**Background**

A builder of electric motor lines needs its robots to carry stator stacks between stations. The product is a two-jaw air gripper for a robot, with the stator carrier that it picks up. The first cell must run at a customer's plant this year. About ten sets a year follow.

**Goals**

- Carry 60 kg, carrier and stack together, always level.
- Hold a stack of 18 kg: 190.5 mm across and long, bore 110.7 mm, 36 slots, four 6 mm cleat grooves. Bore and slots stay open from above and below.
- Leave a column 450 mm across above the carrier free for station tools, with the carrier gripped.
- Grip with 900 N a side at 6 bar. Travel 53 mm a side at 75 mm/s, since narrower carriers will follow.
- Never drop the load if air, power or a hose fails.
- Tell the robot whether the jaws are open, holding a carrier or closed on nothing.
- Clamp and release the stack by one hand, with at most 100 N. No supply reaches the carrier.
- Last two million lifts, with wear parts changed on site.

**Constraints**

- Wrist: ISO 9409-1, circle 125 mm, ten M10. The robot carries 125 kg, with the stack's axis at most 700 mm from the wrist's.
- Carrier: at most 650 x 650 mm, handle included. It stands on two 12.7 mm station pins, 457 mm apart on a line 190 mm from the stack's axis.
- At least 3 mm clear of the carrier on each side during approach.
- Supplies: 24 V DC and dry air at 6 bar. Indoors, in a guarded cell, with some oil and metal dust.
- Price aim: 30,000 euros a set.
- The maker is a special-machine builder that machines, grinds, welds and assembles. Nearby suppliers offer castings, sheet work, mouldings, gears, printing, heat treatment and coatings.

**Design reasoning**

**Reaching round an open stack**

The free column above the stack decides the layout. A tool hung over the stack would put the wrist in the column, so the wrist stands beside the carrier and two fingers reach along its sides. The cost is a moment at the wrist: 60 kg is 589 N, and at 617 mm that makes 363 N m.

I keep the chain from carrier to wrist short: jaws, a 32 mm base, a 16 mm adapter and a 20 mm upright, with the flange's edge already over the upright. A separate 63 mm cylinder behind each jaw, about 75 mm across its body, could bring 617 to 692 mm if the guides keep their spacing, with almost nothing left to the limit. So each jaw is its own cylinder and slides over a piston that stands still. The air runs through fixed rods and tubes, and no hose moves.

**What carries the weight**

Friction can't. At 0.15, two pads with about 990 N each hold 2 x 990 x 0.15 = 297 N, about half the load. Each pad therefore has two 12.65 mm pins that enter 12.70 mm hardened bushes in the carrier's rails. They go in 12 mm. One pin is round and sets the carrier lengthwise; the other three are diamonds.

The pins stand 63 and 193 mm behind the stack's axis, so the load hangs beyond them. With 294 N a side, the front pin carries 294 x 193 / 130 = 437 N and the rear one holds down 143 N. Each pad's lower lip also reaches 4 mm under its rail, as a catch.

**Force and guides**

With a 63 mm bore and a 12 mm rod, the ring area is 3,004 mm², so 6 bar gives 1,800 N. Seals take about a tenth. With its whole face a pad would push 285 mm off the piston axis, and 30 mm bushes at the jaw's two ends would stand 68 mm apart. At a friction of 0.1 the guides would then take 2 x 0.1 x 285 / 68 = 0.84 of the grip and leave 1,620 / 1.84 = 880 N, 20 N too little. So the front half of each pad's face is cut back by 0.4 mm, all but a ring under the front pin's shoulder, and the rear half pushes 232 mm off the axis. The bushes are 25 mm long and 73 mm apart. The guides now take 2 x 0.1 x 232 / 73 = 0.64 of the grip, which leaves 1,620 / 1.64 = 990 N. A 50 mm bore would leave about 610 N. An 80 mm bore would break into the seat of the nearest guide's wiper, 39.5 mm from the axis.

Recirculating rails would lose less force, but they cost more and need protection from dust. As the pins carry the load, I take three hardened 25 mm rods and twelve oil-filled bronze bushes. The grip puts 990 x 232 / 73 = 3,150 N on each end of a jaw, or 1.7 MPa over three bushes of 25 x 25. The weight twists the jaw about its rods and adds 294 x 449.5 / 107 = 1,240 N on the lone rod, another 1.0 MPa over its two bushes.

**Keeping both jaws in step**

Two free cylinders would let the easier jaw arrive first and push the carrier against its station pins. A rack on each jaw meshes with one free pinion, module 1.5 with 20 teeth. If one piston has to drive both jaws, a tooth sees up to 1,800 / (13 x 1.5 x 0.32) = 288 MPa at the rack's narrowest, so racks and pinion are hardened 42CrMo4. The base's channel backs each rack with 0.2 mm of play and takes the separating thrust.

**Fingers and bracket**

A finger's side plate, 15 mm thick, would alone spread by at least 1,800 x 117³ / (3 x 69,000 x 41,600) = 0.33 mm at the middle of the pad's rear half at full piston force, and so by 1.1 mm at its tip. Braces above and below close the corner to the 24 mm root. I weld the fingers from laser-cut and milled 6061 plate: ten sets don't pay for a casting pattern, and solid blocks would mostly become chips. The pad's seat and holes are milled after welding, square to the faced root.

In the wrist bracket the payload puts 589 x 0.521 = 307 N m on the corner and pulls its outside open. The top plate is bevelled there, 8 mm deep, for a groove weld. I estimate a stress range of about 5 MPa at the weld roots, against 9 MPa allowed for five million lifts; that is still to be tested.

**A clamp that leaves 36 slots open**

A clamp over the stack is ruled out, and so is a closed floor under it. I put one steel segment under each tooth. Its toe is 3.5 mm wide and the tooth 4.6 mm, so the slots stay open. Sixteen segments carry urethane cushions that the stack squeezes by 1.25 mm, for about 55 N each. At a friction of 0.3 they hold 16 x 55 x 0.3 = 264 N, 1.5 times the stack's weight.

A cam ring with 36 straight slots moves the segments 10 mm for 20 degrees of lever. On one circle, neighbouring slots would pass less than 3 mm apart, centre to centre, yet they are 5.1 mm wide. The pins therefore stand at radii of 127 and 146 mm by turns. The slots close at 2.1 and 0.6 degrees and lock themselves. A sprung pin drops into the lever as well. Two screws in the stack's cleat grooves set its teeth over the toes.

**Making ten sets**

Frame, jaws and carrier plate are cut from 6061 plate, most round pieces are turned, and nothing needs a mould. Jaw, end plate, piston, rack, pad and braces each serve both sides. Where two dowels alone locate a piece, one stands in a reamed hole and the other in a slot that points at it. Pieces then interchange without reaming at assembly.

**Air, signals and lines**

Valve, check valve, pressure switch, sensors and distribution box are bought. The check valve bolts straight to the centre plate, so a torn hose can't empty the cylinders. Two switches on the frame see flags on the right jaw, and a third sees a notch in its rack. Two lasers look along the fingers at reflectors on the carrier. Every lead and hose stays on the frame, with clips under the adapter and on the upright.

**Assembly and service**

Guide rods and air tubes go into the centre plate, then the jaws slide on, complete with their pistons. A driver slot in the outer rod screws each piston's feed rod home. The pinion is meshed with both jaws open, then base and end plates follow. For new seals the laser's bracket and the end plate on that side come off, the feed rod is unscrewed and the jaw slides out with its rack, since the channel is open at its ends. The clamp is built upside down, with the segments against their grooves' ends, so that all 36 pins meet the cam ring.

**Check against the brief**

- 60 kg: to be tested by an overload lift.
- Stack: held with 1.5 times its weight by estimate; to be tested, also with oily cushions that have long stood squeezed. Bore and slots open: met, with 3.5 mm toes under 4.6 mm teeth, and their tips 67 mm from the axis, outside the bore's 55.35 mm.
- Free column: met; the nearest brace is 255 mm from the axis with a carrier gripped, so 510 mm is free where 450 mm is asked.
- Grip of 900 N: met on paper, at 1,620 / (1 + 0.2 x 232 / 73) = 990 N. Dry bushes would lower it, to less than 900 N above a friction of about 0.125, so the grip is to be measured.
- Travel: met, 53 mm. Speed is set at the exhaust throttles: to be tested.
- No drop: missed if the air stays off; the rest is to be tested. Check valve, pins and lips stand behind each other, but there is no spring or rod lock, so leaking seals would slowly lose the grip. Before release the jaws must get a mechanical latch that keeps them closed on the carrier without air. Still to be worked out are where it catches a jaw or its rack, how the opening air frees it, and how it holds at a narrower carrier's width. The model doesn't have this latch yet.
- Signals: to be tested. The third switch changes over only 1.5 mm before the pins are home, and an empty jaw that has passed that point looks the same until it is fully closed. A narrower carrier needs its own notch in the rack.
- Hand force: about 80 N by estimate, more if the cam runs dry; to be tested. To release, the same hand must also lift the lock's knob, 80 mm from the handle, as the lever starts; to be tested too. The clamp needs no supply: met.
- Two million lifts: to be tested, once the fingers' welds are worked out like the bracket's. Wear parts on site: to be tried on the first set. Seals and guide bushes are reached by sliding the jaw out, but new bushes need a press and a sizing mandrel; the rail bushes sit in blind bores and are changed with their rails.
- Wrist interface: met, ten holes for M10 on a 125 mm circle. Axis distance: met, 617 mm of 700 mm.
- Wrist load: about 105 kg by estimate, or 112 kg at full payload; to be weighed.
- Carrier: met, 554 x 589 mm of 650 x 650 mm with the lever in mid-swing. Its liners are 457 mm apart, 190 mm from the stack's axis and 13.1 mm in bore: met.
- Approach: met, 4 mm at each pin against 3 mm. Before closing, the robot must be within 0.2 mm lengthwise and sideways, as the carrier can shift only (13.1 - 12.7) / 2 on its station pins. In height the pins' noses lead in about 1.5 mm, but the carrier can only follow upward, so the robot mustn't stand low. Both are to be tested.
- 24 V and 6 bar: met; all electrical parts take 24 V, about 0.2 A together, and the grip is reckoned at 6 bar. Oil and dust: to be tested; wipers guard the rods.
- Price: not costed; parts and hours must be summed against the 30,000 euros before release. Plate stock, welded fingers, plain bushes and shared pieces serve it.

Only friction keeps the stack from lifting, so the carrier must stay level. The jaws have no guard of their own and rely on the cell's.

design.py (build123d, millimetres) builds the pieces and their assembly, and ends with product, the parts list, where each made piece names the folder of its shop programs. Its other words: bodies: what moves as one, the first standing still; joins: how the copies of a body hold; joints: a tree, each at 0 in the pose drawn; after: joints that move first; holds_by: the pair that keeps a setting, or hand, or load; loose: taken away before the rest moves; stops: copies that meet at the end of a range; loops: pins that close a linkage; couples: gears, screws, belts and cables; springs: their two ends; cables: drawn only; order: each copy with the way it comes from, and how far; show: about six seconds of the product at work; stands: false if it is held, hung or bolted down; mounted: what a wall, door or bench holds; along: threaded on before the wire is fixed; part_of: the larger machine; carries: the load of its use; yearly: how many are made in a year; spec: the ratings, loads, sizes and flows of such a product; drives: what moves each axis; tools: tool points with their payload. Part 1 of 4:

FILE: design.py
"""Motor stator handling gripper: a two-jaw air gripper on a robot's wrist bracket, open about the carrier that it lifts."""
import math
from typing import NamedTuple

from build123d import *


# ---------------------------------------------------------------- sizes
# The stator's axis is z, the jaws travel along x, and the wrist lies toward +y.
LEAD = 0.5  # chamfer at each bore, seat and shaft end
PRESS = {6: 0.02, 10: 0.03, 16: 0.04, 18: 0.08, 19.05: 0.04, 32: 0.04, 35: 0.08}  # by which a bought bush or shank of that size is larger than its H7 seat
ROOT_R = 0.5  # in each inside corner beside a hardened zone
UNDER = 0.02  # by which the seat that holds a dowel is reamed under size
DOWEL_PLAY, DOWEL_FLOAT = 0.04, 1  # by which the slot for a pair's second dowel is wider and longer than the dowel
BUSH_OVER = 0.05  # by which a sintered bush's bore is large as sold; pressed in on a stepped sizing mandrel, it closes to H7
AXIS_Y, AXIS_Z = 399.5, 120  # the piston axis
WRIST_Y = 617
AIR_BAR, JAW_SPEED, PAYLOAD = 6, 75, 60
STROKE, BACK_STROKE = 50, 3  # from where the jaws stand to their inner stops, and to their outer stops

# Gripper frame; y and z are measured from the piston axis.
DEPTH = 150
BASE_L, BASE_T, BASE_Y = 360, 32, 73.5
BASE_MID, BASE_BACK = BASE_Y + BASE_T / 2, BASE_Y + BASE_T
END_T, END_NOSE, CENTRE_T, CENTRE_NOSE, NOSE_CHAMFER = 29, -74, 30, -75.5, 9
GUIDE_D, GUIDE_PLAY, GUIDE_FLAT, GUIDE_LOCK = 25, 0.04, (12, 1), (6, 6)  # a set screw on the flat holds each rod in the centre plate
GUIDE_SEAT, TUBE_SEAT, END_DOWEL_OUT = 13, 10.5, 7  # an end plate finds the guide rods first, then the tubes, and its dowels last
GUIDES = [(50, 42), (50, -42), (-57, 0)]  # y, z
GUIDE_L = BASE_L + 2 * GUIDE_SEAT
MOUNT_X, MOUNT_Z, NOTCH_W, NOTCH_DEPTH, NOTCH_R = 49.5, 64, 20, 16, 4.5
MOUNTS = [(sx * MOUNT_X, sz * MOUNT_Z) for sx in (1, -1) for sz in (1, -1)]
MOUNT_DOWELS = [(30, 45), (-30, -45)]
ADAPTER_SCREWS = [(sx * 140, sz * 55) for sx in (1, -1) for sz in (1, -1)]
END_SCREW_Z, END_DOWEL_Z, END_DOWEL, CENTRE_SCREW_Z = 55, 40, (8, 20), 65
SPARE_X, SPARE_Y = (35.5, 163.5), 83.5

# Jaws
JAW_L, JAW_W, JAW_X, JAW_BACK, JAW_FACE = 108, 148, 122.5, 71, -77
JAW_BACK_CHAMFER, JAW_FACE_CHAMFER, VEE_Y, VEE_DEPTH = 4, 2.5, -32.5, 19
SLOT_Y, SLOT_W, SLOT_LIP, SLOT_DEPTH, SLOT_UNDER_W = 7.5, 5, 3, 7.5, 10
JAW_SPARE = (32, 62)
BUSH_OD, BUSH_L, WIPER_OD, WIPER_T = 32, 25, 35, 5
STOP_Z, STOP_D, STOP_H, STOP_SHANK = 52, 10, 3.5, (6, 8)
FINGER_SCREW_X, FINGER_SCREW_Z = 32, 30
FINGER_SLOT_DEPTH = 16  # the lower dowel stands in a slot in the finger's root

# Cylinders: each jaw is the barrel, and its piston stands still
BORE, BORE_LEAD, BORE_LEAD_ANGLE = 63, 1, 30
PISTON_T, PISTON_HUB, PISTON_PLAY, PISTON_X = 14, (16, 6.5), 0.6, JAW_X + (BACK_STROKE - STROKE) / 2
PISTON_L = PISTON_T + 2 * PISTON_HUB[1]
PISTON_RING, PISTON_GROOVE, BAND_W, BAND_GROOVE, BAND_PLAY, PISTON_GROOVE_AT = (56, 3.5), (57, 4.15), 4, (60, 4.15), 0.06, 3.1
SPANNER_R = 20
CLIP_MARGIN, CLIP_T, CLIP_GROOVE, CLIP_ROOM = 4.5, 2.5, (71, 2.65), 2.7  # DIN 472, 68 x 2.5
CAP_D, CAP_SEAT, CAP_SPIGOT, CAP_L, CAP_NOSE_D, CAP_PLAY, CAP_RELIEF = 68, 11, 8, 18.5, 26, 0.06, (18, 9)
CAP_RING, CAP_GROOVE, CAP_GROOVE_AT = (58, 2.5), (59, 3.15), 3.2
CAP_FLANGE = CAP_SEAT - CLIP_MARGIN - CLIP_ROOM
ROD_D, ROD_BORE, ROD_PLAY, ROD_ROOM, ROD_TAPER, ROD_WIPER = 12, 5, 0.04, 12.4, (0.6, 2), (18, 4)
ROD_RING, ROD_GROOVE, ROD_GROOVE_AT, TAIL_GROOVE_AT = (11.5, 2), (15.3, 2.65), 11.7, 5
ROD_THREAD, ROD_PITCH, ROD_PILOT, ROOT_L, STUD_L, THREAD_RELIEF = 10, 1, 3.5, 10, 9.7, (8.6, 2)
VENT_D, VENT_AT, DRIVER_SLOT = 3, 6, (1.5, 1.5)
TUBE_Y, TUBE_HOLE, TUBE_RING, TUBE_GROOVE, TUBE_RING_AT = 50, 14, (9.5, 1.5), (9.6, 2), 4.5
TUBE_END = BASE_L / 2 + TUBE_SEAT - 0.5
TUBE_START = CENTRE_T / 2 - TUBE_SEAT + 0.5
FEED_L = PISTON_X - PISTON_L / 2 - CENTRE_T / 2 + 2 * ROD_PILOT
TAIL_L, TUBE_L = TUBE_END - PISTON_X - PISTON_L / 2 + ROD_PILOT, TUBE_END - TUBE_START
PASSAGE_X, PORT_Y = 17.5, (0, 25)
CHECK_SIZE, CHECK_Y, CHECK_SCREW_Y, CHECK_COLLAR, PORT_SEAL_DEPTH = (28, 75, 20), sum(PORT_Y) / 2, (-17, 42), (10, 3), 1.15
G14, G18 = (13.16, 1.337), (9.73, 0.907)  # ISO 228 pipe threads G1/4 and G1/8: diameter, pitch
GRIP_N = round(AIR_BAR / 10 * math.pi / 4 * (BORE**2 - ROD_D**2), -1)

# Synchroniser
MODULE, TEETH, PRESSURE_ANGLE, BACKLASH = 1.5, 20, 20, 0.1
PITCH_R = MODULE * TEETH / 2
PINION_W, PINION_BORE, PINION_BUSH_L = 18, 16, 20
PINION_PIN, PINION_FOOT, PINION_PLAY = (12, 35), 6, 0.04
RACK_W, RACK_H, RACK_FOOT_H, RACK_TIP, RACK_FOOT, RACK_END, RACK_GAPS = 15, 20, 4, -13, 74, 170, range(-2, 14)
RACK_Z = PITCH_R - MODULE + RACK_W / 2
RACK_SCREW_X, RACK_DOWEL_X = (96, 148), (80, 164)  # the two dowels set the mesh
RACK_SLOT_DEPTH = 11  # the outer dowel stands in a slot in the rack's foot
RACK_PLAY = 0.2  # behind each rack: the channel's wall takes the teeth's thrust
CHANNEL_W, CHANNEL_DEPTH = 2 * (RACK_Z + RACK_PLAY) + RACK_W, 20.5

# Jaw switches
SWITCH_X0, SWITCH_X1, SWITCH_Y0, SWITCH_Y1, SWITCH_T, SHELF_T, SHELF_H = 72, 123.5, 22, 100, 6, 9.5, 30
SWITCH_SCREW_X, PROX_X, PROX_Z, PROX_FACE, PROX_L, PROX_D = (82, 113.5), (85, 110.5), 17, 14.5, 45, 12
FLAG_L, FLAG_W, FLAG_H, FLAG_TONGUE = 13, 9, 24, (4.8, 1.5)
FLAG_X = (PROX_X[0], PROX_X[1] + STROKE)
# The seat switch looks at the right rack's back, and at a notch in it while the pins are neither clear nor home
SENSE_X, SENSE_D, SENSE_L, SENSE_GAP, SENSE_NOTCH, SENSE_MARGIN, SENSE_HOLE = 56, 8, 30, 1, 3, 1.5, 20

# Wrist
FLANGE_D, FLANGE_T, FLANGE_BORE, SPIGOT, PILOT = 158, 18, 66, (80, 6), (76, 5)  # ISO 9409-1-125
BOLT_CIRCLE, KEEPER_CIRCLE = 125, 100
BOLT_RING_D, BOLT_RING_T, FLANGE_DOWEL = 145, 6, (8, 20)
BRACKET_W, BRACKET_L, BRACKET_T, BRACKET_H, GUSSET_T, WELD_INSET = 252, 177, 20, 175, 10, 6.5
WELD_DEPTH, WELD_ANGLE = 8, 60  # the groove for the weld along the outside of the bracket's corner
WELD_MOUTH = WELD_DEPTH * math.tan(math.radians(WELD_ANGLE))
ADAPTER_L, ADAPTER_T = 356, 16
BRACKET_Y, BRACKET_Z = AXIS_Y + BASE_BACK + ADAPTER_T, AXIS_Z - DEPTH / 2
BRACKET_REAR, BRACKET_TOP = BRACKET_Y + BRACKET_T, BRACKET_Z + BRACKET_H + BRACKET_T
WEB_L, WEB_H, WEB_LAND, WEB_RIB, WINDOW_R = BRACKET_L - WELD_INSET, 172, 20, 26, 12.7
GROMMET_D, GROMMETS = 16, [(97.5, 205), (SENSE_X, AXIS_Z + RACK_Z)]  # x, z
VALVE_X, VALVE_Z, VALVE_BASE, VALVE_BODY, VALVE_BASE_SCREW, VALVE_SCREW = -104, 140, (36, 130, 25), (26, 104, 40), 58, 22
VALVE_OUTLET_X, VALVE_EXHAUST, VALVE_INLET, VALVE_GAUGE, VALVE_PLUG = 9, (-42, 42), 18, -8, -34
BOX_X, BOX_Z, BOX_SIZE, BOX_SCREW = 98, 120, (54, 140, 20), 64
BOX_PORTS, BOX_INLET, BOX_DUO = [(x, z) for z in range(22, -51, -24) for x in (-13, 13)], (0, 47), 3
PLUG_L, FITTING_L, ELBOW_DROP, ELBOW_REACH, GAUGE_BODY = 30, 20, 14, 17, (22, 24, 26)

# Lines and their clips
LEAD_D, HOSE_D, HOSE_PITCH, HOSE_CLAMP_X, HOSE_CLAMP = 3, 6, 14, -70, (10, 26, 16)
DUO_PITCH = 3.5  # of the two leads that leave the duo plug
TIE_W, TIE_T, TIE_REACH = 8, 2, 6  # a P-clip's screw stands TIE_REACH beside its line
TIE_X, TIE_Y = (-125, -25, 66, 125), 5  # under the adapter
CROSS_TIE_X, CROSS_Z = (-18, 18), (120, 82)  # on the upright's back
SUPPLY_TIE_Y = 688  # under the bracket's top

# Laser sensors and reflectors
BEAM_X, BEAM_Z, BEAM_SLOT = 232.5, AXIS_Z - 55, 14
EYE_W, EYE_L, EYE_H, EYE_Y, EYE_NOSE, EYE_SCREW_Y, EYE_SCREW_Z = 15, 21, 35, 502.5, (18, 9.5), 5, 12
EYE_SLOPE, EYE_BEZEL, EYE_BOSS_D, EYE_LEAD_Z = 7, 3.5, 6, 12
ARM_T, ARM_R, ARM_W, ARM_X0, ARM_SCREW_X, ARM_SCREW_Z = 5, 5, 40, 166, 172, 10
ARM_L, ARM_LEG = BEAM_X - EYE_W / 2 - ARM_X0, BRACKET_Y + ARM_T - EYE_Y
POST_W, POST_T, POST_H, POST_SCREW_X, REFLECTOR = 17, 8, 53, 3.5, (14, 23, 3.5)
POSTS = [(1, 216), (-1, 150)]  # side, y

# Fingers
FINGER_Y, FINGER_Z, FINGER_H = AXIS_Y + JAW_FACE, 18, 148
FINGER_X0, FINGER_X1, FINGER_TIP, ROOT_T, SIDE_T = 65.5, 312, 6, 24, 12
SIDE_L = FINGER_Y - ROOT_T - FINGER_TIP
SIDE_PLATE, SIDE_SEAT_L, SIDE_SEAT_H, SIDE_SEAT_R, SIDE_TIP_L = 15, 242, 48, 8.5, 30  # the plate is milled to SIDE_T at the pad and at its tip
GUSSET_X0, GUSSET_TIP, GUSSET_TIP_W = 132.5, 39, 18.5
GUSSET_X1, GUSSET_Y1 = FINGER_X1 - WELD_INSET, FINGER_Y - WELD_INSET
GUSSET_WINDOW = (284.5, 292.5)
KNEE = [(235, GUSSET_Y1), (235, FINGER_Y - ROOT_T), (262, 270), (272.5, 270), (300, 249), (GUSSET_X1, 249), (GUSSET_X1, GUSSET_Y1)]
PAD_T, PAD_L, PAD_H, PAD_CHAMFER = 14, 234, 43, 4
PAD_WEB, PAD_CHANNEL = 10, 31  # the rail lies in a channel, 0.5 clear of each lip
PAD_RELIEF = (0.4, 4)  # depth and corner radius of the cut that keeps the face's front half off the rail
PAD_X, PAD_Y, PAD_LIP = FINGER_X1 - SIDE_T - PAD_T, FINGER_TIP + PAD_L / 2, PAD_T - PAD_WEB
PAD_SCREW_Y, PAD_DOWEL_Y, PAD_DOWEL = (-104, 0, 104), (-88, 88), (8, 16)
LOCATOR_Z, LOCATOR_Y = 40, (193, 63)
LOCATOR_D, LOCATOR_L, LOCATOR_NOSE, LOCATOR_SHANK, LOCATOR_THREAD = 12.65, 12, (1.5, 2.5), (10, 6), 10
LINER_OD, LINER_ID, SOCKET_ID, SOCKET_L = 19.05, 13.1, 12.7, 12.7

# Carrier
PLATE_W, PLATE_T, PLATE_CUT, PLATE_NICK, EDGE = 532, 25, 114, 10, 1
LINER_X, LINER_Y, LINER_L = 228.5, 190, 19.05
RAIL_X0, RAIL_X1, RAIL_Y0, RAIL_Y1, RAIL_H, RAIL_RELIEF = 241, 277, 12.5, 252.5, 30, 252
RAIL_SCREW_X, RAIL_SCREW_Y, RAIL_DOWEL_Y = 253, (241, 158.5, 76), (222, 95)
RAIL_SLOT_DEPTH = 21  # the second dowel stands in a slot in the rail's underside
RAMP_L, RAMP_DEPTH, RAMP_W = 20, 4, 16  # leads a pin on to the rail's face
GRIP_TRAVEL = PAD_X + PAD_LIP - RAIL_X1
WELL_D, WELL_Z, RECESS_W, RECESS_Y, RECESS_Z, RECESS_R = 366, 14, 178, -158, 7.5, 10
SEAT_ID, SEAT_OD, SEAT_PILOT, SEAT_CIRCLE = 192, 230, (202, 5), 214
BEARING_OD, BEARING_PLAY, BEARING_GRIP, BEARING_FLANGE, BEARING_H = 238, 0.3, 0.1, (270, 2.5), 10.5  # pressing it on takes up 0.1 of the play
CAM_OD, CAM_T, CAM_Z, TAB_END = 362, 8, WELL_Z + BEARING_FLANGE[1], 218
CAM_OIL_D, CAM_OIL_CIRCLE = 8, 340
SEGMENTS, SWING, SEGMENT_TRAVEL, CAM_PIN, CAM_SLOT_W = 36, 20, 10, (5, 16), 5.1
CAM_PIN_RADII = (127, 146)  # taken by turns; the slots close at 2.1 and 0.6 degrees, and so lock themselves
SEGMENT_ANGLES = [(k + 0.5) * 360 / SEGMENTS for k in range(SEGMENTS)]
SEGMENT_W, SEGMENT_H, SEGMENT_TAIL, SEGMENT_TAIL_R, SHOULDER_R, CAM_PIN_DEPTH = 13, 16, 158, 6, 96.5, 9
TOE_TIP, TOE_W, TOE_H, TOE_FLARE = 67, 3.5, 5, (76, 86)
CUSHION, CUSHION_POCKET, CUSHION_Z = (8, 12), (8.5, 9.5), 10.3  # the stack squeezes each cushion by 1.25
CUSHION_ANGLES = [a for a in SEGMENT_ANGLES if a % 90 in (25, 35, 55, 65)]  # on the stack's round lands, clear of its cleat grooves
GROOVE_W, GROOVE_H, GROOVE_END, GROOVE_R = 13.2, 16.2, SEGMENT_TAIL + SEGMENT_TRAVEL + 0.2, 5.2
GUIDE_RING_ID, GUIDE_RING_OD, GUIDE_RING_T, HUB_D, GUIDE_RING_CIRCLE = 200, 398, 20, 277, 382
GUIDE_RING_SCREWS, GUIDE_RING_DOWELS = [a for a in range(0, 360, 30) if a != 270], (40, 220)
COVER_D, COVER_T, COVER_CIRCLE, COVER_SCREWS, RIM_W = 500, 3, 488, [a for a in range(0, 360, 30) if a % 180 and a != 270], 12
COVER_Z = PLATE_T + GUIDE_RING_T
CONE_OD, CONE_FLANGE, CONE_H, CONE_TOP_D, CONE_ANGLE, CONE_BLEND, CONE_CIRCLE, CONE_SCREWS = 268, 6, 28, 204, 60, 6, 259, range(10, 360, 60)
NEST_ID, NEST_PLAY, NEST_COLLAR, NEST_PILOT_L, NEST_LEAD, NEST_LEAD_ANGLE = 191, 0.1, (214, 12), 6, 3, 20
NEST_DOWEL, NEST_DOWEL_CIRCLE, NEST_DOWEL_ANGLE = (3, 10), 207, 90
KEY_SCREW, KEY_DOG, KEY_CLEAR = (8, 12), (5.5, 4), 0.3  # ISO 4028; two of them stand in the stack's cleat grooves
LEVER_ANGLE, LEVER_W, LEVER_T, LEVER_ROOT, LEVER_TAPER, LEVER_END, LEVER_END_W = -80, 51, 8, 180, 287, 316.5, 33.5
LEVER_FLARE, LEVER_FLARE_U = 4, (240, 256)
LEVER_SCREWS = [(u, v) for u in (190, 208) for v in (14, -14)]
TONGUE_W, TONGUE_ANGLE, TONGUE_ROOM = 12, SWING + 1, 15  # the lock pin rides on this tongue while the clamp is open
HANDLE_R, HANDLE_D, HANDLE_L = 313, 19, 54
LOCK_R, LOCK_LIFT, LOCK_HOLE, LOBE_D = 232.5, 7, 14, 26
LOCK_Z, LOCK_OD, LOCK_BORE, LOCK_HEAD = CAM_Z + 1, 12, 9, (13.5, 5)
LOCK_NOSE, LOCK_BODY_L, LOCK_STEM_D, LOCK_NECK_D, LOCK_STUD, LOCK_RELIEF, KNOB = (6, 6), 9.5, 6.5, 5, (4, 9), (3, 1.6), (11, 14)
LOCK_CHAMBER, LOCK_RIDE = COVER_Z - LOCK_Z, CAM_Z - LOCK_Z + LOCK_NOSE[1]
SPRING_OD, SPRING_WIRE, SPRING_COILS, SPRING_FREE, SPRING_FITTED = 8.5, 0.7, 8, 24, LOCK_CHAMBER - LOCK_BODY_L

# The work
STATOR_D, STATOR_FLATS, STATOR_BORE, STATOR_L, SLOT_ROOT_D, TOOTH_W, SLOT_MOUTH = 190.5, 177.8, 110.7, 190.5, 153, 4.6, 3
CLEAT_W, CLEAT_DEPTH, CLEAT_ANGLE = 6, 1.2, 45


# ---------------------------------------------------------------- holes
WAYS = {"+X": (1, 0, 0), "-X": (-1, 0, 0), "+Y": (0, 1, 0), "-Y": (0, -1, 0), "+Z": (0, 0, 1), "-Z": (0, 0, -1)}
COARSE = {3: 0.5, 4: 0.7, 5: 0.8, 6: 1, 8: 1.25, 10: 1.5, 12: 1.75}
CLEARANCE = {3: 3.4, 4: 4.5, 5: 5.5, 6: 6.6, 8: 9, 10: 11, 12: 13.5}
HEADS = {3: (5.5, 2.5), 4: (7, 3), 5: (8.5, 4), 6: (10, 5), 8: (13, 6), 10: (16, 8), 12: (18, 10)}  # ISO 4762: head, key
SUNK = 0.2  # a countersunk head lies this far under the face
POINT = math.tan(math.radians(20))  # a 140 degree drill


class Bore(NamedTuple):
    """One kind of hole: drilled, tapped, reamed, or bored to a flat floor. step is a counterbore, mouth a countersink, slot the depth of a second dowel's slot."""
    kind: str
    d: float
    depth: float
    through: bool = False
    pitch: float = 0
    step: tuple = ()
    mouth: float = 0
    slot: float = 0

    @property
    def pilot(self):
        """The drill's diameter, and the depth of that diameter."""
        if self.kind == "tapped":
            return round(self.d - self.pitch + 0.01, 1), self.depth + 3 * self.pitch
        if self.kind == "reamed":
            return (round(self.d - 0.2, 1) if self.d <= 13 else math.floor(self.d * 4 - 1) / 4), self.depth + 1
        return self.d, self.depth


def drilled(d, depth, through=False):
    return Bore("drilled", d, depth, through)


def cleared(size, thickness, sunk=False):
    return Bore("drilled", CLEARANCE[size], thickness, True, step=(HEADS[size][0] + 1, size + 0.5) if sunk else ())


def countersunk(size, thickness):
    return Bore("drilled", CLEARANCE[size], thickness, True, mouth=2.24 * size + 2 * SUNK)  # ISO 10642


def tapped(d, depth, through=False, pitch=0):
    return Bore("tapped", d, depth, through, pitch or COARSE[d])


def reamed(d, depth, through=False):
    return Bore("reamed", d, depth, through, mouth=d + 2 * LEAD)


def tight(d, depth, through=False):
    """The seat that holds a dowel fast."""
    return reamed(d, depth, through)._replace(d=round(d - UNDER, 2))


def dowelled(d, depth, through=False, slot=0):
    """Goes over a pair of dowels: a reamed hole on the first sets the piece, and a slot on the second only clocks it."""
    return reamed(d, depth, through)._replace(slot=slot or depth)


def predrilled(bore):
    """Its pilot, drilled through and chamfered from the far side."""
    return drilled(bore.pilot[0], bore.depth, True)._replace(mouth=bore.mouth)


def bored(d, depth, through=False):
    return Bore("bored", d, depth, through, mouth=d + 2 * LEAD)


def facing(way, x=0, y=0, z=0):
    """A place whose z points that way."""
    return Plane((x, y, z), x_dir=(0, 1, 0) if "X" in way else (1, 0, 0), z_dir=WAYS[way]).location


def polar(r, angle):
    return r * math.cos(math.radians(angle)), r * math.sin(math.radians(angle))


def ring_of(d, angles, z):
    return [(*polar(d / 2, a), z) for a in angles]


def outline(corners, plane=Plane.XY):
    """A sketch through the corners (u, v); a third number rounds that corner."""
    with BuildSketch(plane) as sketch:
        with BuildLine():
            Polyline([c[:2] for c in corners], close=True)
        make_face()
        for u, v, radius in (c for c in corners if len(c) > 2):
            fillet(sketch.vertices().sort_by_distance((u, v, 0))[0], radius)
    return sketch.sketch


def turned(profile):
    """The solid that the half section (radius, z) sweeps about z."""
    with BuildPart() as part:
        revolve(outline(profile, Plane.XZ), Axis.Z)
    return part.part


def hole_shape(bore):
    r, (drill, deep) = bore.d / 2, bore.pilot
    if bore.step:
        mouth = [(bore.step[0] / 2, 0), (bore.step[0] / 2, -bore.step[1]), (r, -bore.step[1])]
    else:
        mouth = [(bore.mouth / 2, 0), (r, r - bore.mouth / 2)] if bore.mouth else [(r, 0)]
    if bore.through or bore.kind == "bored":
        floor = [(0, -bore.depth)]
    else:
        floor = [(drill / 2, -bore.depth), (drill / 2, -deep)] * (drill < bore.d) + [(0, -deep - POINT * drill / 2)]
    return turned([(0, 0), *mouth, (r, -bore.depth), *floor])


def dowel_slot_outline(d):
    with BuildSketch() as sketch:
        SlotOverall(d + DOWEL_FLOAT, d + DOWEL_PLAY)
    return sketch.sketch


def dowel_slot_place(way, first, second):
    """The slot's mouth: its x points at the first dowel, and its z into the piece."""
    return Plane(second, x_dir=Vector(first) - Vector(second), z_dir=-Vector(WAYS[way])).location


def holes(table):
    """Cuts each row (the face's outward way, the kind of hole, its mouths) from the part being built."""
    for way, bore, mouths in table:
        if bore.slot:
            slot = chamfered_cut(dowel_slot_outline(bore.d), bore.slot)
            with Locations(dowel_slot_place(way, *mouths)):
                add(slot, mode=Mode.SUBTRACT)
            mouths = mouths[:1]
        shape = hole_shape(bore)
        with Locations(*[facing(way, *p) for p in mouths]):
            add(shape, mode=Mode.SUBTRACT)


def block(x0, x1, y0, y1, z0, z1, mode=Mode.ADD):
    with Locations((x0, y0, z0)):
        Box(x1 - x0, y1 - y0, z1 - z0, align=Align.MIN, mode=mode)


def post(d, z0, z1, mode=Mode.ADD):
    with Locations((0, 0, (z0 + z1) / 2)):
        Cylinder(d / 2, z1 - z0, mode=mode)


def hexagon(flats, z0, z1, mode=Mode.ADD):
    with BuildSketch(Plane.XY.offset(z0)) as sketch:
        RegularPolygon(flats / 2, 6, major_radius=False)
    extrude(sketch.sketch, z1 - z0, mode=mode)


def groove(r, size, middle):
    """The corners of a groove (root diameter, width) in a face at radius r, in rising z."""
    return [(r, middle - size[1] / 2), (size[0] / 2, middle - size[1] / 2), (size[0] / 2, middle + size[1] / 2), (r, middle + size[1] / 2)]


def arc_slot(r, start, angle, width, plane=Plane.XY):
    """A slot along the circle of radius r about the origin."""
    with BuildSketch(plane) as sketch:
        with BuildLine(mode=Mode.PRIVATE):
            middle = CenterArc((0, 0), r, start, angle)
        SlotArc(middle, width)
    return sketch.sketch


def chamfered_cut(section, depth):
    """What a pocket of that section takes away, from its chamfered mouth on z = 0 upward."""
    with BuildPart() as part:
        extrude(section, depth, dir=(0, 0, 1))
        extrude(offset(section, LEAD, kind=Kind.INTERSECTION, mode=Mode.PRIVATE), LEAD, dir=(0, 0, 1), taper=45)
    return part.part


def far(end, length):
    """The same end of a profile at the far side."""
    return [(r, length - z) for r, z in end[::-1]]


# ---------------------------------------------------------------- wrist
# The ten M10 bolts and the dowel in the flange's upper face come with the robot.
WRIST_HOLES, WRIST_DOWELS = range(0, 360, 30), (0, 180)
WRIST_BOLTS = [a for a in WRIST_HOLES if a not in WRIST_DOWELS]
KEEPERS, FLANGE_DOWELS = range(45, 360, 90), (15, 195)  # they hold and clock the flange on the bracket
SPIGOT_R, PILOT_R = SPIGOT[0] / 2 - 0.01, PILOT[0] / 2 - 0.02
FLANGE_PROFILE = [(FLANGE_BORE / 2, -PILOT[1]), (PILOT_R - LEAD, -PILOT[1]), (PILOT_R, LEAD - PILOT[1]), (PILOT_R, 0), (FLANGE_D / 2, 0), (FLANGE_D / 2, FLANGE_T),
                  (SPIGOT_R, FLANGE_T), (SPIGOT_R, FLANGE_T + SPIGOT[1] - EDGE), (SPIGOT_R - EDGE, FLANGE_T + SPIGOT[1]), (FLANGE_BORE / 2, FLANGE_T + SPIGOT[1])]
FLANGE_HOLES = [("+Z", cleared(10, FLANGE_T), ring_of(BOLT_CIRCLE, WRIST_BOLTS, FLANGE_T)),
                ("+Z", reamed(10, FLANGE_T, True), ring_of(BOLT_CIRCLE, WRIST_DOWELS, FLANGE_T)),
                ("-Z", tapped(6, 12), ring_of(KEEPER_CIRCLE, KEEPERS, 0)),
                ("-Z", tight(FLANGE_DOWEL[0], FLANGE_DOWEL[1] / 2), ring_of(KEEPER_CIRCLE, FLANGE_DOWELS, 0))]


def make_wrist_flange():
    with BuildPart() as part:
        revolve(outline(FLANGE_PROFILE, Plane.XZ), Axis.Z)
        holes(FLANGE_HOLES)
    return part.part


SUPPLY_TIES = [(s * (BOX_X + TIE_REACH + HOSE_D / 2), SUPPLY_TIE_Y - WRIST_Y, -BRACKET_T) for s in (1, -1)]
TOP_HOLES = [("+Z", bored(PILOT[0], BRACKET_T, True), [(0, 0, 0)]),
             ("+Z", cleared(10, BRACKET_T), ring_of(BOLT_CIRCLE, WRIST_HOLES, 0)),
             ("+Z", cleared(6, BRACKET_T), ring_of(KEEPER_CIRCLE, KEEPERS, 0)),
             ("-Z", tapped(4, 10), SUPPLY_TIES)]
# The pilot centres the flange, so both dowels stand in slots that point at it
TOP_SLOTS = [("+Z", dowelled(FLANGE_DOWEL[0], FLANGE_DOWEL[1] / 2 + 1), [(0, 0, 0), p]) for p in ring_of(KEEPER_CIRCLE, FLANGE_DOWELS, 0)]
TOP_FRONT = BRACKET_Y - WRIST_Y


def make_bracket_top():
    """The payload pulls the outside of the corner open, so the edge over the upright is bevelled for a groove weld."""
    bevel = [(TOP_FRONT, -BRACKET_T), (TOP_FRONT + WELD_DEPTH, -BRACKET_T), (TOP_FRONT, WELD_MOUTH - BRACKET_T)]
    with BuildPart() as part:
        block(-BRACKET_W / 2, BRACKET_W / 2, TOP_FRONT, TOP_FRONT + BRACKET_L, -BRACKET_T, 0)
        extrude(outline(bevel, Plane.YZ), BRACKET_W / 2, both=True, mode=Mode.SUBTRACT)
        holes(TOP_HOLES + TOP_SLOTS)
    return part.part


def make_bolt_ring():
    """Spreads the wrist bolts' load over the welded aluminium; the upright's inner fillet is left out along it."""
    with BuildPart() as part:
        with BuildSketch():
            Circle(BOLT_RING_D / 2)
            Circle(PILOT[0] / 2, mode=Mode.SUBTRACT)
            for size, d, angles in ((10, BOLT_CIRCLE, WRIST_HOLES), (6, KEEPER_CIRCLE, KEEPERS)):
                with Locations(*ring_of(d, angles, 0)):
                    Circle(CLEARANCE[size] / 2, mode=Mode.SUBTRACT)
        extrude(amount=BOLT_RING_T)
    return part.part


BACK_HOLES = [("-Y", tapped(12, BRACKET_T, True), [(x, 0, z) for x, z in MOUNTS]),
              ("-Y", dowelled(10, 13), [(x, 0, z) for x, z in MOUNT_DOWELS]),
              ("-Y", drilled(GROMMET_D, BRACKET_T, True), [(x, 0, z - AXIS_Z) for x, z in GROMMETS]),
              ("+Y", tapped(5, 12), [(VALVE_X, BRACKET_T, VALVE_Z - AXIS_Z + s * VALVE_BASE_SCREW) for s in (1, -1)]),
              ("+Y", tapped(4, 12), [(BOX_X, BRACKET_T, BOX_Z - AXIS_Z + s * BOX_SCREW) for s in (1, -1)]),
              ("+Y", tapped(4, 10), [(x, BRACKET_T, z - AXIS_Z - TIE_REACH - LEAD_D / 2) for z in CROSS_Z for x in CROSS_TIE_X])]


def make_bracket_back():
    """The upright of the wrist bracket."""
    with BuildPart() as part:
        block(-BRACKET_W / 2, BRACKET_W / 2, 0, BRACKET_T, -DEPTH / 2, BRACKET_H - DEPTH / 2)
        holes(BACK_HOLES)
    return part.part


def window(x, y, a, b):
    """A three-cornered window with its square corner at x, y, one rib's width inside the slanted edge from a to b."""
    run = Vector(*b) - Vector(*a)
    inward = Vector(run.Y, -run.X).normalized()
    p = Vector(*a) + inward * math.copysign(WEB_RIB, inward.dot(Vector(x, y) - Vector(*a)))
    return [(x, y, WINDOW_R), (p.X + (y - p.Y) * run.X / run.Y, y, WINDOW_R), (x, p.Y + (x - p.X) * run.Y / run.X, WINDOW_R)]


WEB = [(0, 0), (0, -WEB_H), (WEB_LAND, -WEB_H), (WEB_L, -WEB_LAND), (WEB_L, 0)]


def make_bracket_gusset():
    with BuildPart() as part:
        extrude(outline(WEB), GUSSET_T, dir=(0, 0, 1))
        extrude(outline(window(WEB_RIB, -WEB_RIB, WEB[2], WEB[3])), GUSSET_T, both=True, mode=Mode.SUBTRACT)
    return part.part


ADAPTER_HOLES = [("+Y", cleared(12, ADAPTER_T), [(x, ADAPTER_T, z) for x, z in MOUNTS]),
                 ("+Y", dowelled(10, ADAPTER_T, True), [(x, ADAPTER_T, z) for x, z in MOUNT_DOWELS]),
                 ("+Y", cleared(8, ADAPTER_T, sunk=True), [(x, ADAPTER_T, z) for x, z in ADAPTER_SCREWS]),
                 ("+Y", tapped(5, ADAPTER_T, True), [(sx * ARM_SCREW_X, ADAPTER_T, BEAM_Z - AXIS_Z + sz * ARM_SCREW_Z) for sx in (1, -1) for sz in (1, -1)]),
                 ("-Z", tapped(4, 10), [(x, TIE_Y, -DEPTH / 2) for x in TIE_X]),
                 ("+Y", drilled(SENSE_HOLE, ADAPTER_T, True), [(SENSE_X, ADAPTER_T, RACK_Z)])]


def make_adapter_plate():
    with BuildPart() as part:
        block(-ADAPTER_L / 2, ADAPTER_L / 2, 0, ADAPTER_T, -DEPTH / 2, DEPTH / 2)
        holes(ADAPTER_HOLES)
    return part.part


ARM_HOLES = [("+Y", cleared(5, ARM_T), [(ARM_SCREW_X - ARM_X0, ARM_T, s * ARM_SCREW_Z) for s in (1, -1)]),
             ("+X", tapped(3, ARM_T, True), [(ARM_L, ARM_T - ARM_LEG + EYE_SCREW_Y, s * EYE_SCREW_Z) for s in (1, -1)])]


def make_sensor_bracket():
    section = [(0, 0), (ARM_L - ARM_T, 0, ARM_R), (ARM_L - ARM_T, ARM_T - ARM_LEG), (ARM_L, ARM_T - ARM_LEG), (ARM_L, ARM_T, ARM_R + ARM_T), (0, ARM_T)]
    with BuildPart() as part:
        extrude(outline(section), ARM_W / 2, both=True)
        holes(ARM_HOLES)
    return part.part


# ---------------------------------------------------------------- gripper frame
BASE_HOLES = [("-Y", cleared(12, BASE_T - NOTCH_DEPTH), [(x, BASE_Y + NOTCH_DEPTH, z) for x, z in MOUNTS]),
              ("-Y", reamed(PINION_PIN[0], BASE_T - CHANNEL_DEPTH, True), [(0, BASE_Y + CHANNEL_DEPTH, 0)]),
              ("+Y", cleared(8, BASE_T, sunk=True), [(0, BASE_BACK, s * CENTRE_SCREW_Z) for s in (1, -1)]),
              ("+Y", tight(10, 12), [(x, BASE_BACK, z) for x, z in MOUNT_DOWELS]),
              ("+Y", tapped(8, 20), [(x, BASE_BACK, z) for x, z in ADAPTER_SCREWS]),
              ("+Z", tapped(6, 12), [(x, BASE_MID, DEPTH / 2) for x in SWITCH_SCREW_X]),
              ("+Z", tapped(4, 7), [(x, SPARE_Y, DEPTH / 2) for x in SPARE_X]),
              *[(way, bore, [(WAYS[way][0] * BASE_L / 2, BASE_MID, s * z) for s in (1, -1)])
                for way in ("+X", "-X") for bore, z in ((tapped(10, 20), END_SCREW_Z), (tight(END_DOWEL[0], END_DOWEL[1] - END_DOWEL_OUT), END_DOWEL_Z))],
              ("+Y", tapped(SENSE_D, BASE_T - CHANNEL_DEPTH, True, 1), [(SENSE_X, BASE_BACK, RACK_Z)]),
              ("-Z", tapped(4, 11), [(HOSE_CLAMP_X, BASE_MID, -DEPTH / 2)])]


def notch(x, z):
    """The open counterbore of a mounting screw."""
    edge, floor, w, flare = math.copysign(DEPTH / 2, z), z - math.copysign(NOTCH_W / 2, z), NOTCH_W / 2, 1.5 * NOTCH_W
    return outline([(x - flare, 1.25 * edge), (x - flare, edge), (x - w, edge, NOTCH_R), (x - w, floor, w - 0.5),
                    (x + w, floor, w - 0.5), (x + w, edge, NOTCH_R), (x + flare, edge), (x + flare, 1.25 * edge)], Plane.XZ.offset(-BASE_Y))


def make_gripper_base():
    """Its channel runs through, so that a jaw slides out with its rack once the end plate is off."""
    with BuildPart() as part:
        block(-BASE_L / 2, BASE_L / 2, BASE_Y, BASE_BACK, -DEPTH / 2, DEPTH / 2)
        block(-BASE_L / 2, BASE_L / 2, BASE_Y, BASE_Y + CHANNEL_DEPTH, -CHANNEL_W / 2, CHANNEL_W / 2, Mode.SUBTRACT)
        for x, z in MOUNTS:
            extrude(notch(x, z), NOTCH_DEPTH, dir=(0, 1, 0), mode=Mode.SUBTRACT)
        holes(BASE_HOLES)
    return part.part


def cheek(back, nose):
    """End and centre plates seen along the rods, as corners (y, z)."""
    z, c = DEPTH / 2, NOSE_CHAMFER
    return [(back, z), (nose + c, z), (nose, z - c), (nose, c - z), (nose + c, -z), (back, -z)]


END_HOLES = [("-X", bored(GUIDE_D, GUIDE_SEAT), [(0, y, z) for y, z in GUIDES]),
             ("-X", drilled(6, PASSAGE_X), [(0, 0, 0), (0, TUBE_Y, 0)]),
             ("-X", bored(ROD_D, TUBE_SEAT), [(0, TUBE_Y, 0)]),
             ("-X", dowelled(END_DOWEL[0], END_DOWEL_OUT + 1), [(0, BASE_MID, s * END_DOWEL_Z) for s in (1, -1)]),
             ("+X", cleared(10, END_T, sunk=True), [(END_T, y, z) for y, z in GUIDES + [(BASE_MID, s * END_SCREW_Z) for s in (1, -1)]]),
             ("+Y", drilled(11.8, BASE_BACK + 4), [(PASSAGE_X, BASE_BACK, 0)]),  # the air passage
             ("+Y", tapped(G14[0], 12, pitch=G14[1]), [(PASSAGE_X, BASE_BACK, 0)]),
             ("-X", bored(ROD_ROOM, TUBE_SEAT), [(0, 0, 0)])]


def make_end_plate():
    """Its passage takes the opening air from the air tube to the tail rod, whose end floats in an O-ring."""
    with BuildPart() as part:
        extrude(outline(cheek(BASE_BACK, END_NOSE), Plane.YZ), END_T, dir=(1, 0, 0))
        holes(END_HOLES)
        with Locations(facing("+X", TAIL_GROOVE_AT)):
            Cylinder(ROD_GROOVE[0] / 2, ROD_GROOVE[1], mode=Mode.SUBTRACT)
    return part.part


GUIDE_LOCKS = [("+Y", BASE_Y, GUIDES[:2]), ("-Y", CENTRE_NOSE, GUIDES[2:])]  # the edge that each rod's set screw comes from
CENTRE_HOLES = [("+X", bored(GUIDE_D, CENTRE_T, True), [(CENTRE_T / 2, y, z) for y, z in GUIDES]),
                ("+X", drilled(6, CENTRE_T, True), [(CENTRE_T / 2, TUBE_Y, 0)]),
                ("+X", tapped(ROD_THREAD, CENTRE_T, True, ROD_PITCH), [(CENTRE_T / 2, 0, 0)]),
                *[(way, bored(ROD_D, TUBE_SEAT), [(WAYS[way][0] * CENTRE_T / 2, TUBE_Y, 0)]) for way in ("+X", "-X")],
                ("+Y", drilled(5, BASE_Y - PORT_Y[1]), [(0, BASE_Y, 0)]),
                ("+Y", bored(PINION_PIN[0] - UNDER, PINION_FOOT), [(0, BASE_Y, 0)]),
                ("+Y", tapped(6, 9), [(0, BASE_Y - PINION_FOOT, 0)]),
                ("+Y", tapped(8, 19), [(0, BASE_Y, s * CENTRE_SCREW_Z) for s in (1, -1)]),
                ("+Z", tapped(G14[0], 12, pitch=G14[1]), [(0, y, DEPTH / 2) for y in PORT_Y]),
                *[(way, drilled(8, DEPTH / 2 + 1), [(0, y, WAYS[way][2] * DEPTH / 2) for y in PORT_Y]) for way in ("+Z", "-Z")],
                ("-Z", tapped(5, 12), [(0, y, -DEPTH / 2) for y in CHECK_SCREW_Y]),
                *[(way, bored(ROD_D, ROD_PILOT), [(WAYS[way][0] * CENTRE_T / 2, 0, 0)]) for way in ("+X", "-X")],
                *[(way, tapped(GUIDE_LOCK[0], abs(edge - rods[0][0]) - GUIDE_D / 2 + GUIDE_FLAT[1], True), [(0, edge, z) for _, z in rods]) for way, edge, rods in GUIDE_LOCKS]]


def make_centre_plate():
    """The port on the piston axis closes the jaws and the other opens them; the upper mouths are plugged, and the check valve seals on the lower."""
    with BuildPart() as part:
        extrude(outline(cheek(BASE_Y, CENTRE_NOSE), Plane.YZ), CENTRE_T / 2, both=True)
        holes(CENTRE_HOLES)
    return part.part


GUIDE_R, GUIDE_THREAD = (GUIDE_D - GUIDE_PLAY) / 2, tapped(10, 24)
GUIDE_PROFILE = [(0, 0), (GUIDE_R - EDGE, 0), (GUIDE_R, EDGE), (GUIDE_R, GUIDE_L - EDGE), (GUIDE_R - EDGE, GUIDE_L), (0, GUIDE_L)]


def make_guide_rod():
    with BuildPart() as part:
        revolve(outline(GUIDE_PROFILE, Plane.XZ), Axis.Z)
        holes([("-Z", GUIDE_THREAD, [(0, 0, 0)]), ("+Z", GUIDE_THREAD, [(0, 0, GUIDE_L)])])
        block(GUIDE_R - GUIDE_FLAT[1], GUIDE_D, -GUIDE_R, GUIDE_R, (GUIDE_L - GUIDE_FLAT[0]) / 2, (GUIDE_L + GUIDE_FLAT[0]) / 2, Mode.SUBTRACT)
    return part.part


# ---------------------------------------------------------------- jaws and cylinders
JAW_HOLES = [("+X", bored(BORE, JAW_L, True)._replace(mouth=0), [(JAW_L / 2, 0, 0)]),
             ("+X", bored(BUSH_OD, JAW_L, True)._replace(mouth=0), [(JAW_L / 2, y, z) for y, z in GUIDES]),
             *[(way, bore, [(WAYS[way][0] * JAW_L / 2, y, z) for y, z in places]) for way in ("+X", "-X") for bore, places in (
                 (bored(CAP_D, CAP_SEAT), [(0, 0)]), (bored(WIPER_OD, WIPER_T), GUIDES))],
             ("+X", reamed(STOP_SHANK[0], BACK_STROKE + STOP_SHANK[1] + 1)._replace(step=(STOP_D + 0.5, BACK_STROKE), mouth=0), [(JAW_L / 2, 0, s * STOP_Z) for s in (1, -1)]),
             ("-X", reamed(STOP_SHANK[0], STOP_SHANK[1] + 1), [(-JAW_L / 2, 0, s * STOP_Z) for s in (1, -1)]),
             ("+X", drilled(TUBE_HOLE, JAW_L, True), [(JAW_L / 2, TUBE_Y, 0)]),
             ("+Y", tapped(6, 13), [(x - JAW_X, JAW_BACK, RACK_Z) for x in RACK_SCREW_X]),
             ("+Y", tight(6, 10), [(x - JAW_X, JAW_BACK, RACK_Z) for x in RACK_DOWEL_X]),
             ("-Y", tapped(10, 24), [(sx * FINGER_SCREW_X, JAW_FACE, sz * FINGER_SCREW_Z) for sx in (1, -1) for sz in (1, -1)]),
             ("-Y", tight(10, 15), [(0, JAW_FACE, s * FINGER_SCREW_Z) for s in (1, -1)]),
             ("+Z", tapped(5, 6), [(*JAW_SPARE, JAW_W / 2)])]


def make_jaw():
    """Both jaws are this piece; the left one is turned over, so that its rack meets the pinion's other side. The cylinder is honed."""
    z, lead = JAW_W / 2, BORE_LEAD / math.tan(math.radians(BORE_LEAD_ANGLE))
    side = [(JAW_BACK, z - JAW_BACK_CHAMFER), (JAW_BACK - JAW_BACK_CHAMFER, z), (VEE_Y + VEE_DEPTH, z), (VEE_Y, z - VEE_DEPTH), (VEE_Y - VEE_DEPTH, z),
            (JAW_FACE + JAW_FACE_CHAMFER, z), (JAW_FACE, z - JAW_FACE_CHAMFER)]
    with BuildPart() as part:
        extrude(outline(side + [(u, -v) for u, v in side[::-1]], Plane.YZ), JAW_L / 2, both=True)
        block(-JAW_L / 2, JAW_L / 2, SLOT_Y - SLOT_W / 2, SLOT_Y + SLOT_W / 2, z - SLOT_DEPTH, z, Mode.SUBTRACT)
        block(-JAW_L / 2, JAW_L / 2, SLOT_Y - SLOT_UNDER_W / 2, SLOT_Y + SLOT_UNDER_W / 2, z - SLOT_DEPTH, z - SLOT_LIP, Mode.SUBTRACT)
        holes(JAW_HOLES)
        with Locations(facing("+X", JAW_L / 2), facing("-X", -JAW_L / 2)):
            post(CLIP_GROOVE[0], -CLIP_MARGIN - CLIP_GROOVE[1], -CLIP_MARGIN, Mode.SUBTRACT)
            with Locations((0, 0, -CAP_SEAT - lead / 2)):  # leads the seals of piston and cap in
                Cone(BORE / 2, BORE / 2 + BORE_LEAD, lead, mode=Mode.SUBTRACT)
        for way in ("+X", "-X"):  # leads each bush in; the collar of its mandrel stops on the floor of the wiper's seat
            with Locations(*[facing(way, WAYS[way][0] * (JAW_L / 2 - WIPER_T - LEAD / 2), *guide) for guide in GUIDES]):
                Cone(BUSH_OD / 2, BUSH_OD / 2 + LEAD, LEAD, mode=Mode.SUBTRACT)
    return part.part


PISTON_R = (BORE - PISTON_PLAY) / 2
PISTON_END = [(ROD_THREAD / 2, ROD_PILOT), (ROD_D / 2, ROD_PILOT), (ROD_D / 2, LEAD), (ROD_D / 2 + LEAD, 0), (PISTON_HUB[0] / 2, 0), (PISTON_HUB[0] / 2, PISTON_HUB[1]),
              (PISTON_R - LEAD, PISTON_HUB[1]), (PISTON_R, PISTON_HUB[1] + LEAD)]
BAND_Z, PISTON_RING_Z = PISTON_L / 2 - PISTON_GROOVE_AT, PISTON_L / 2 + PISTON_GROOVE_AT
PISTON_PROFILE = PISTON_END + groove(PISTON_R, BAND_GROOVE, BAND_Z) + groove(PISTON_R, PISTON_GROOVE, PISTON_RING_Z) + far(PISTON_END, PISTON_L)
PISTON_THREAD = tapped(ROD_THREAD, PISTON_L, True, ROD_PITCH)
PISTON_HOLES = [("+Z", drilled(4, 5), ring_of(2 * SPANNER_R, (0, 180), PISTON_L - PISTON_HUB[1]))]


def make_piston():
    """A pilot bore at each end centres it on the rods; only its wear band and its seal touch the cylinder."""
    with BuildPart() as part:
        revolve(outline(PISTON_PROFILE, Plane.XZ), Axis.Z)
        holes(PISTON_HOLES)
    return part.part


CAP_R, CAP_FLANGE_R, CAP_BORE_R, CAP_SHOULDER = (BORE - CAP_PLAY) / 2, CAP_D / 2 - 0.2, ROD_ROOM / 2, CAP_SPIGOT + CAP_FLANGE

CAP_PROFILE = [(CAP_RELIEF[0] / 2, 0), (CAP_R - LEAD, 0), (CAP_R, LEAD), *groove(CAP_R, CAP_GROOVE, CAP_GROOVE_AT), (CAP_R, CAP_SPIGOT), (CAP_FLANGE_R - LEAD, CAP_SPIGOT),
               (CAP_FLANGE_R, CAP_SPIGOT + LEAD), (CAP_FLANGE_R, CAP_SHOULDER), (CAP_NOSE_D / 2, CAP_SHOULDER), (CAP_NOSE_D / 2, CAP_L - LEAD), (CAP_NOSE_D / 2 - LEAD, CAP_L),
               (ROD_WIPER[0] / 2 + LEAD, CAP_L), (ROD_WIPER[0] / 2, CAP_L - LEAD), (ROD_WIPER[0] / 2, CAP_L - ROD_WIPER[1]), (CAP_BORE_R, CAP_L - ROD_WIPER[1]),
               *groove(CAP_BORE_R, ROD_GROOVE, ROD_GROOVE_AT)[::-1], (CAP_BORE_R, CAP_RELIEF[1] + LEAD), (CAP_BORE_R + LEAD, CAP_RELIEF[1]), (CAP_RELIEF[0] / 2, CAP_RELIEF[1])]


def make_cylinder_cap():
    """Its seal lies in the cylinder's own bore, and so passes the retaining ring's groove without touching; its nose takes the rod's wiper."""
    with BuildPart() as part:
        revolve(outline(CAP_PROFILE, Plane.XZ), Axis.Z)
    return part.part


ROD_R = (ROD_D - ROD_PLAY) / 2


def stud_end(length):
    """A rod's threaded end, from its tip to its shoulder at z = 0."""
    r, (root, relief) = ROD_THREAD / 2, THREAD_RELIEF
    return [(ROD_BORE / 2, -length), (root / 2, -length), (r, r - root / 2 - length), (r, -relief), (root / 2, -relief), (root / 2, 0), (ROD_R - LEAD, 0), (ROD_R, LEAD)]


def plug_end():
    """A tube's sealed end, from its tip at z = 0."""
    return [(ROD_BORE / 2, 0), (ROD_R - LEAD, 0), (ROD_R, LEAD), *groove(ROD_R, TUBE_GROOVE, TUBE_RING_AT)]


FEED_PROFILE = stud_end(STUD_L) + far(stud_end(ROOT_L), FEED_L)
TAIL_PROFILE = stud_end(STUD_L) + [(ROD_R, TAIL_L - ROD_TAPER[1]), (ROD_R - ROD_TAPER[0], TAIL_L), (ROD_BORE / 2, TAIL_L)]
TUBE_PROFILE = plug_end() + far(plug_end(), TUBE_L)
VENT_HOLES = [("+X", drilled(VENT_D, ROD_D, True), [(ROD_D / 2, 0, VENT_AT)])]
TAIL_THREAD = tapped(6, 7.5)


def make_feed_rod():
    """Carries the closing air from the centre plate to the inner side of the piston."""
    with BuildPart() as part:
        revolve(outline(FEED_PROFILE, Plane.XZ), Axis.Z)
        holes(VENT_HOLES)
    return part.part


def make_tail_rod():
    """Carries the opening air to the outer side of the piston; its slot turns the feed rod home."""
    with BuildPart() as part:
        revolve(outline(TAIL_PROFILE, Plane.XZ), Axis.Z)
        holes([*VENT_HOLES, ("-Z", TAIL_THREAD, [(0, 0, -STUD_L)])])
        block(-ROD_D, ROD_D, -DRIVER_SLOT[0] / 2, DRIVER_SLOT[0] / 2, TAIL_L - DRIVER_SLOT[1], TAIL_L, Mode.SUBTRACT)
    return part.part


def make_air_tube():
    with BuildPart() as part:
        revolve(outline(TUBE_PROFILE, Plane.XZ), Axis.Z)
    return part.part


RACK_DOWEL_SEATS = dowelled(6, RACK_H, True, RACK_SLOT_DEPTH)
RACK_HOLES = [("+Y", cleared(6, RACK_H, sunk=True), [(x, RACK_H, RACK_Z) for x in RACK_SCREW_X]),
              ("+Y", predrilled(RACK_DOWEL_SEATS), [(x, RACK_H, RACK_Z) for x in RACK_DOWEL_X]),
              ("-Y", RACK_DOWEL_SEATS, [(x, 0, RACK_Z) for x in RACK_DOWEL_X])]
RACK_NOTCH = (SENSE_X - BACK_STROKE + SENSE_MARGIN, SENSE_X + GRIP_TRAVEL - SENSE_MARGIN)


def make_rack():
    def half_gap(height):
        return (math.pi * MODULE / 2 + BACKLASH) / 2 - height * math.tan(math.radians(PRESSURE_ANGLE))

    gap = [(s * half_gap(h), PITCH_R + h) for s, h in ((1, -MODULE), (1, 1.25 * MODULE), (-1, 1.25 * MODULE), (-1, -MODULE))]
    with BuildPart() as part:
        block(RACK_TIP, RACK_END, 0, RACK_H, RACK_Z - RACK_W / 2, RACK_Z + RACK_W / 2)
        block(RACK_TIP, RACK_FOOT, 0, RACK_FOOT_H, RACK_Z - RACK_W / 2, RACK_Z + RACK_W / 2, Mode.SUBTRACT)
        block(*RACK_NOTCH, RACK_H - SENSE_NOTCH, RACK_H, RACK_Z - RACK_W / 2, RACK_Z + RACK_W / 2, Mode.SUBTRACT)
        fillet(part.edges().filter_by(Axis.Z).filter_by(lambda edge: edge.center().X > 0 and 1 < edge.center().Y < RACK_H - 1), ROOT_R)
        with BuildSketch(Plane.XZ):
            with Locations(*[(k * math.pi * MODULE, 0) for k in RACK_GAPS]):
                Polygon(*gap, align=None)
        extrude(amount=RACK_H, both=True, mode=Mode.SUBTRACT)
        holes(RACK_HOLES)
    return part.part


PINION_PROFILE = [(PINION_BORE / 2 + LEAD, 0), (PITCH_R + MODULE, 0), (PITCH_R + MODULE, PINION_W), (PINION_BORE / 2 + LEAD, PINION_W),
                  (PINION_BORE / 2, PINION_W - LEAD), (PINION_BORE / 2, LEAD)]


def make_pinion():
    base, root, tip = PITCH_R * math.cos(math.radians(PRESSURE_ANGLE)), PITCH_R - 1.25 * MODULE, PITCH_R + MODULE + 0.4

    def involute(r):
        a = math.acos(min(base / r, 1))
        return math.degrees(math.tan(a) - a)

    def flank(r, side):
        half_gap = math.degrees((math.pi * MODULE / 2 + BACKLASH) / 2 / PITCH_R) - involute(PITCH_R) + involute(r)
        return polar(r, 180 / TEETH + side * half_gap)

    radii = [base + (tip - base) * (k / 5) ** 1.5 for k in range(6)]
    with BuildPart() as part:
        revolve(outline(PINION_PROFILE, Plane.XZ), Axis.Z)
        with BuildSketch(mode=Mode.PRIVATE) as gap:
            with BuildLine():
                for side in (1, -1):
                    Spline([flank(r, side) for r in radii])
                Polyline(flank(base, 1), flank(root, 1), flank(root, -1), flank(base, -1))
                Line(flank(tip, 1), flank(tip, -1))
            make_face()
        with BuildSketch():
            with PolarLocations(0, TEETH):
                add(gap.sketch)
        extrude(amount=PINION_W, dir=(0, 0, 1), mode=Mode.SUBTRACT)
    return part.part


FOOT_R, JOURNAL_R = PINION_PIN[0] / 2, (PINION_PIN[0] - PINION_PLAY) / 2
PINION_PIN_END = [(0, 0), (FOOT_R - LEAD, 0), (FOOT_R, LEAD)]
PINION_PIN_PROFILE = [*PINION_PIN_END, (FOOT_R, PINION_FOOT), (JOURNAL_R, PINION_FOOT), (JOURNAL_R, PINION_PIN[1] - LEAD), (JOURNAL_R - LEAD, PINION_PIN[1]), (0, PINION_PIN[1])]


def make_pinion_pin():
    """Its foot is pressed into the centre plate; its journal runs in the H7 bore of the pinion's bush, and ends in the base."""
    with BuildPart() as part:
        revolve(outline(PINION_PIN_PROFILE, Plane.XZ), Axis.Z)
    return part.part


SWITCH_HOLES = [("+Z", cleared(6, SWITCH_T), [(x, BASE_MID, SWITCH_T) for x in SWITCH_SCREW_X]),
                ("-Y", tapped(PROX_D, SHELF_T, True, 1), [(x, SWITCH_Y0, PROX_Z) for x in PROX_X])]


def make_switch_bracket():
    with BuildPart() as part:
        block(SWITCH_X0, SWITCH_X1, SWITCH_Y0, SWITCH_Y1, 0, SWITCH_T)
        block(SWITCH_X0, SWITCH_X1, SWITCH_Y0, SWITCH_Y0 + SHELF_T, 0, SHELF_H)
        holes(SWITCH_HOLES)
    return part.part


FLAG_HOLES = [("+Z", cleared(3, FLAG_H + FLAG_TONGUE[1]), [(0, 0, FLAG_H)])]


def make_switch_flag():
    with BuildPart() as part:
        block(-FLAG_L / 2, FLAG_L / 2, -FLAG_W / 2, FLAG_W / 2, 0, FLAG_H)
        block(-FLAG_L / 2, FLAG_L / 2, -FLAG_TONGUE[0] / 2, FLAG_TONGUE[0] / 2, -FLAG_TONGUE[1], 0)
        holes(FLAG_HOLES)
    return part.part


# ---------------------------------------------------------------- fingers
def root_holes(side):
    z = AXIS_Z - FINGER_Z
    return [("-Y", cleared(10, ROOT_T, sunk=True), [(side * (JAW_X + sx * FINGER_SCREW_X), -ROOT_T, z + sz * FINGER_SCREW_Z) for sx in (1, -1) for sz in (1, -1)]),
            ("+Y", dowelled(10, ROOT_T, True, FINGER_SLOT_DEPTH), [(side * JAW_X, 0, z + s * FINGER_SCREW_Z) for s in (1, -1)])]


def beam_slot(side):
    """The laser beam passes here, with the jaws open or closed on a carrier."""
    with BuildSketch(Plane.XZ) as sketch:
        with Locations((side * (BEAM_X + (GRIP_TRAVEL - BACK_STROKE) / 2), BEAM_Z - FINGER_Z)):
            SlotCenterToCenter(GRIP_TRAVEL + BACK_STROKE, BEAM_SLOT)
    return sketch.sketch


def make_right_root():
    with BuildPart() as part:
        block(FINGER_X0, FINGER_X1, -ROOT_T, 0, 0, FINGER_H)
        extrude(beam_slot(1), ROOT_T, mode=Mode.SUBTRACT)
        holes(root_holes(1))
    return part.part


def make_left_root():
    with BuildPart() as part:
        add(make_right_root())
        mirror(about=Plane.YZ, mode=Mode.REPLACE)
    return part.part


def side_holes(side):
    way, x = "-X" if side > 0 else "+X", side * (FINGER_X1 - SIDE_T)
    return [(way, bore, [(x, PAD_L / 2 + y, LOCATOR_Z - FINGER_Z) for y in places])
            for bore, places in ((tapped(8, SIDE_T, True), PAD_SCREW_Y), (tight(PAD_DOWEL[0], PAD_DOWEL[1] / 2), PAD_DOWEL_Y))]


def side_seat(side):
    """The pad's seat, which runs out at three edges of the plate."""
    past = 2 * SIDE_SEAT_R
    corners = [(-past, -past), (SIDE_SEAT_L, -past), (SIDE_SEAT_L, SIDE_SEAT_H, SIDE_SEAT_R), (SIDE_TIP_L, SIDE_SEAT_H), (SIDE_TIP_L, FINGER_H + past), (-past, FINGER_H + past)]
    return outline(corners, Plane.YZ.offset(side * (FINGER_X1 - SIDE_T)))


def make_right_side():
    """The pad's seat and holes are milled in the welded finger, square to its faced root."""
    with BuildPart() as part:
        block(FINGER_X1 - SIDE_PLATE, FINGER_X1, 0, SIDE_L, 0, FINGER_H)
        extrude(side_seat(1), SIDE_PLATE, dir=(-1, 0, 0), mode=Mode.SUBTRACT)
        holes(side_holes(1))
    return part.part


def make_left_side():
    with BuildPart() as part:
        add(make_right_side())
        mirror(about=Plane.YZ, mode=Mode.REPLACE)
    return part.part
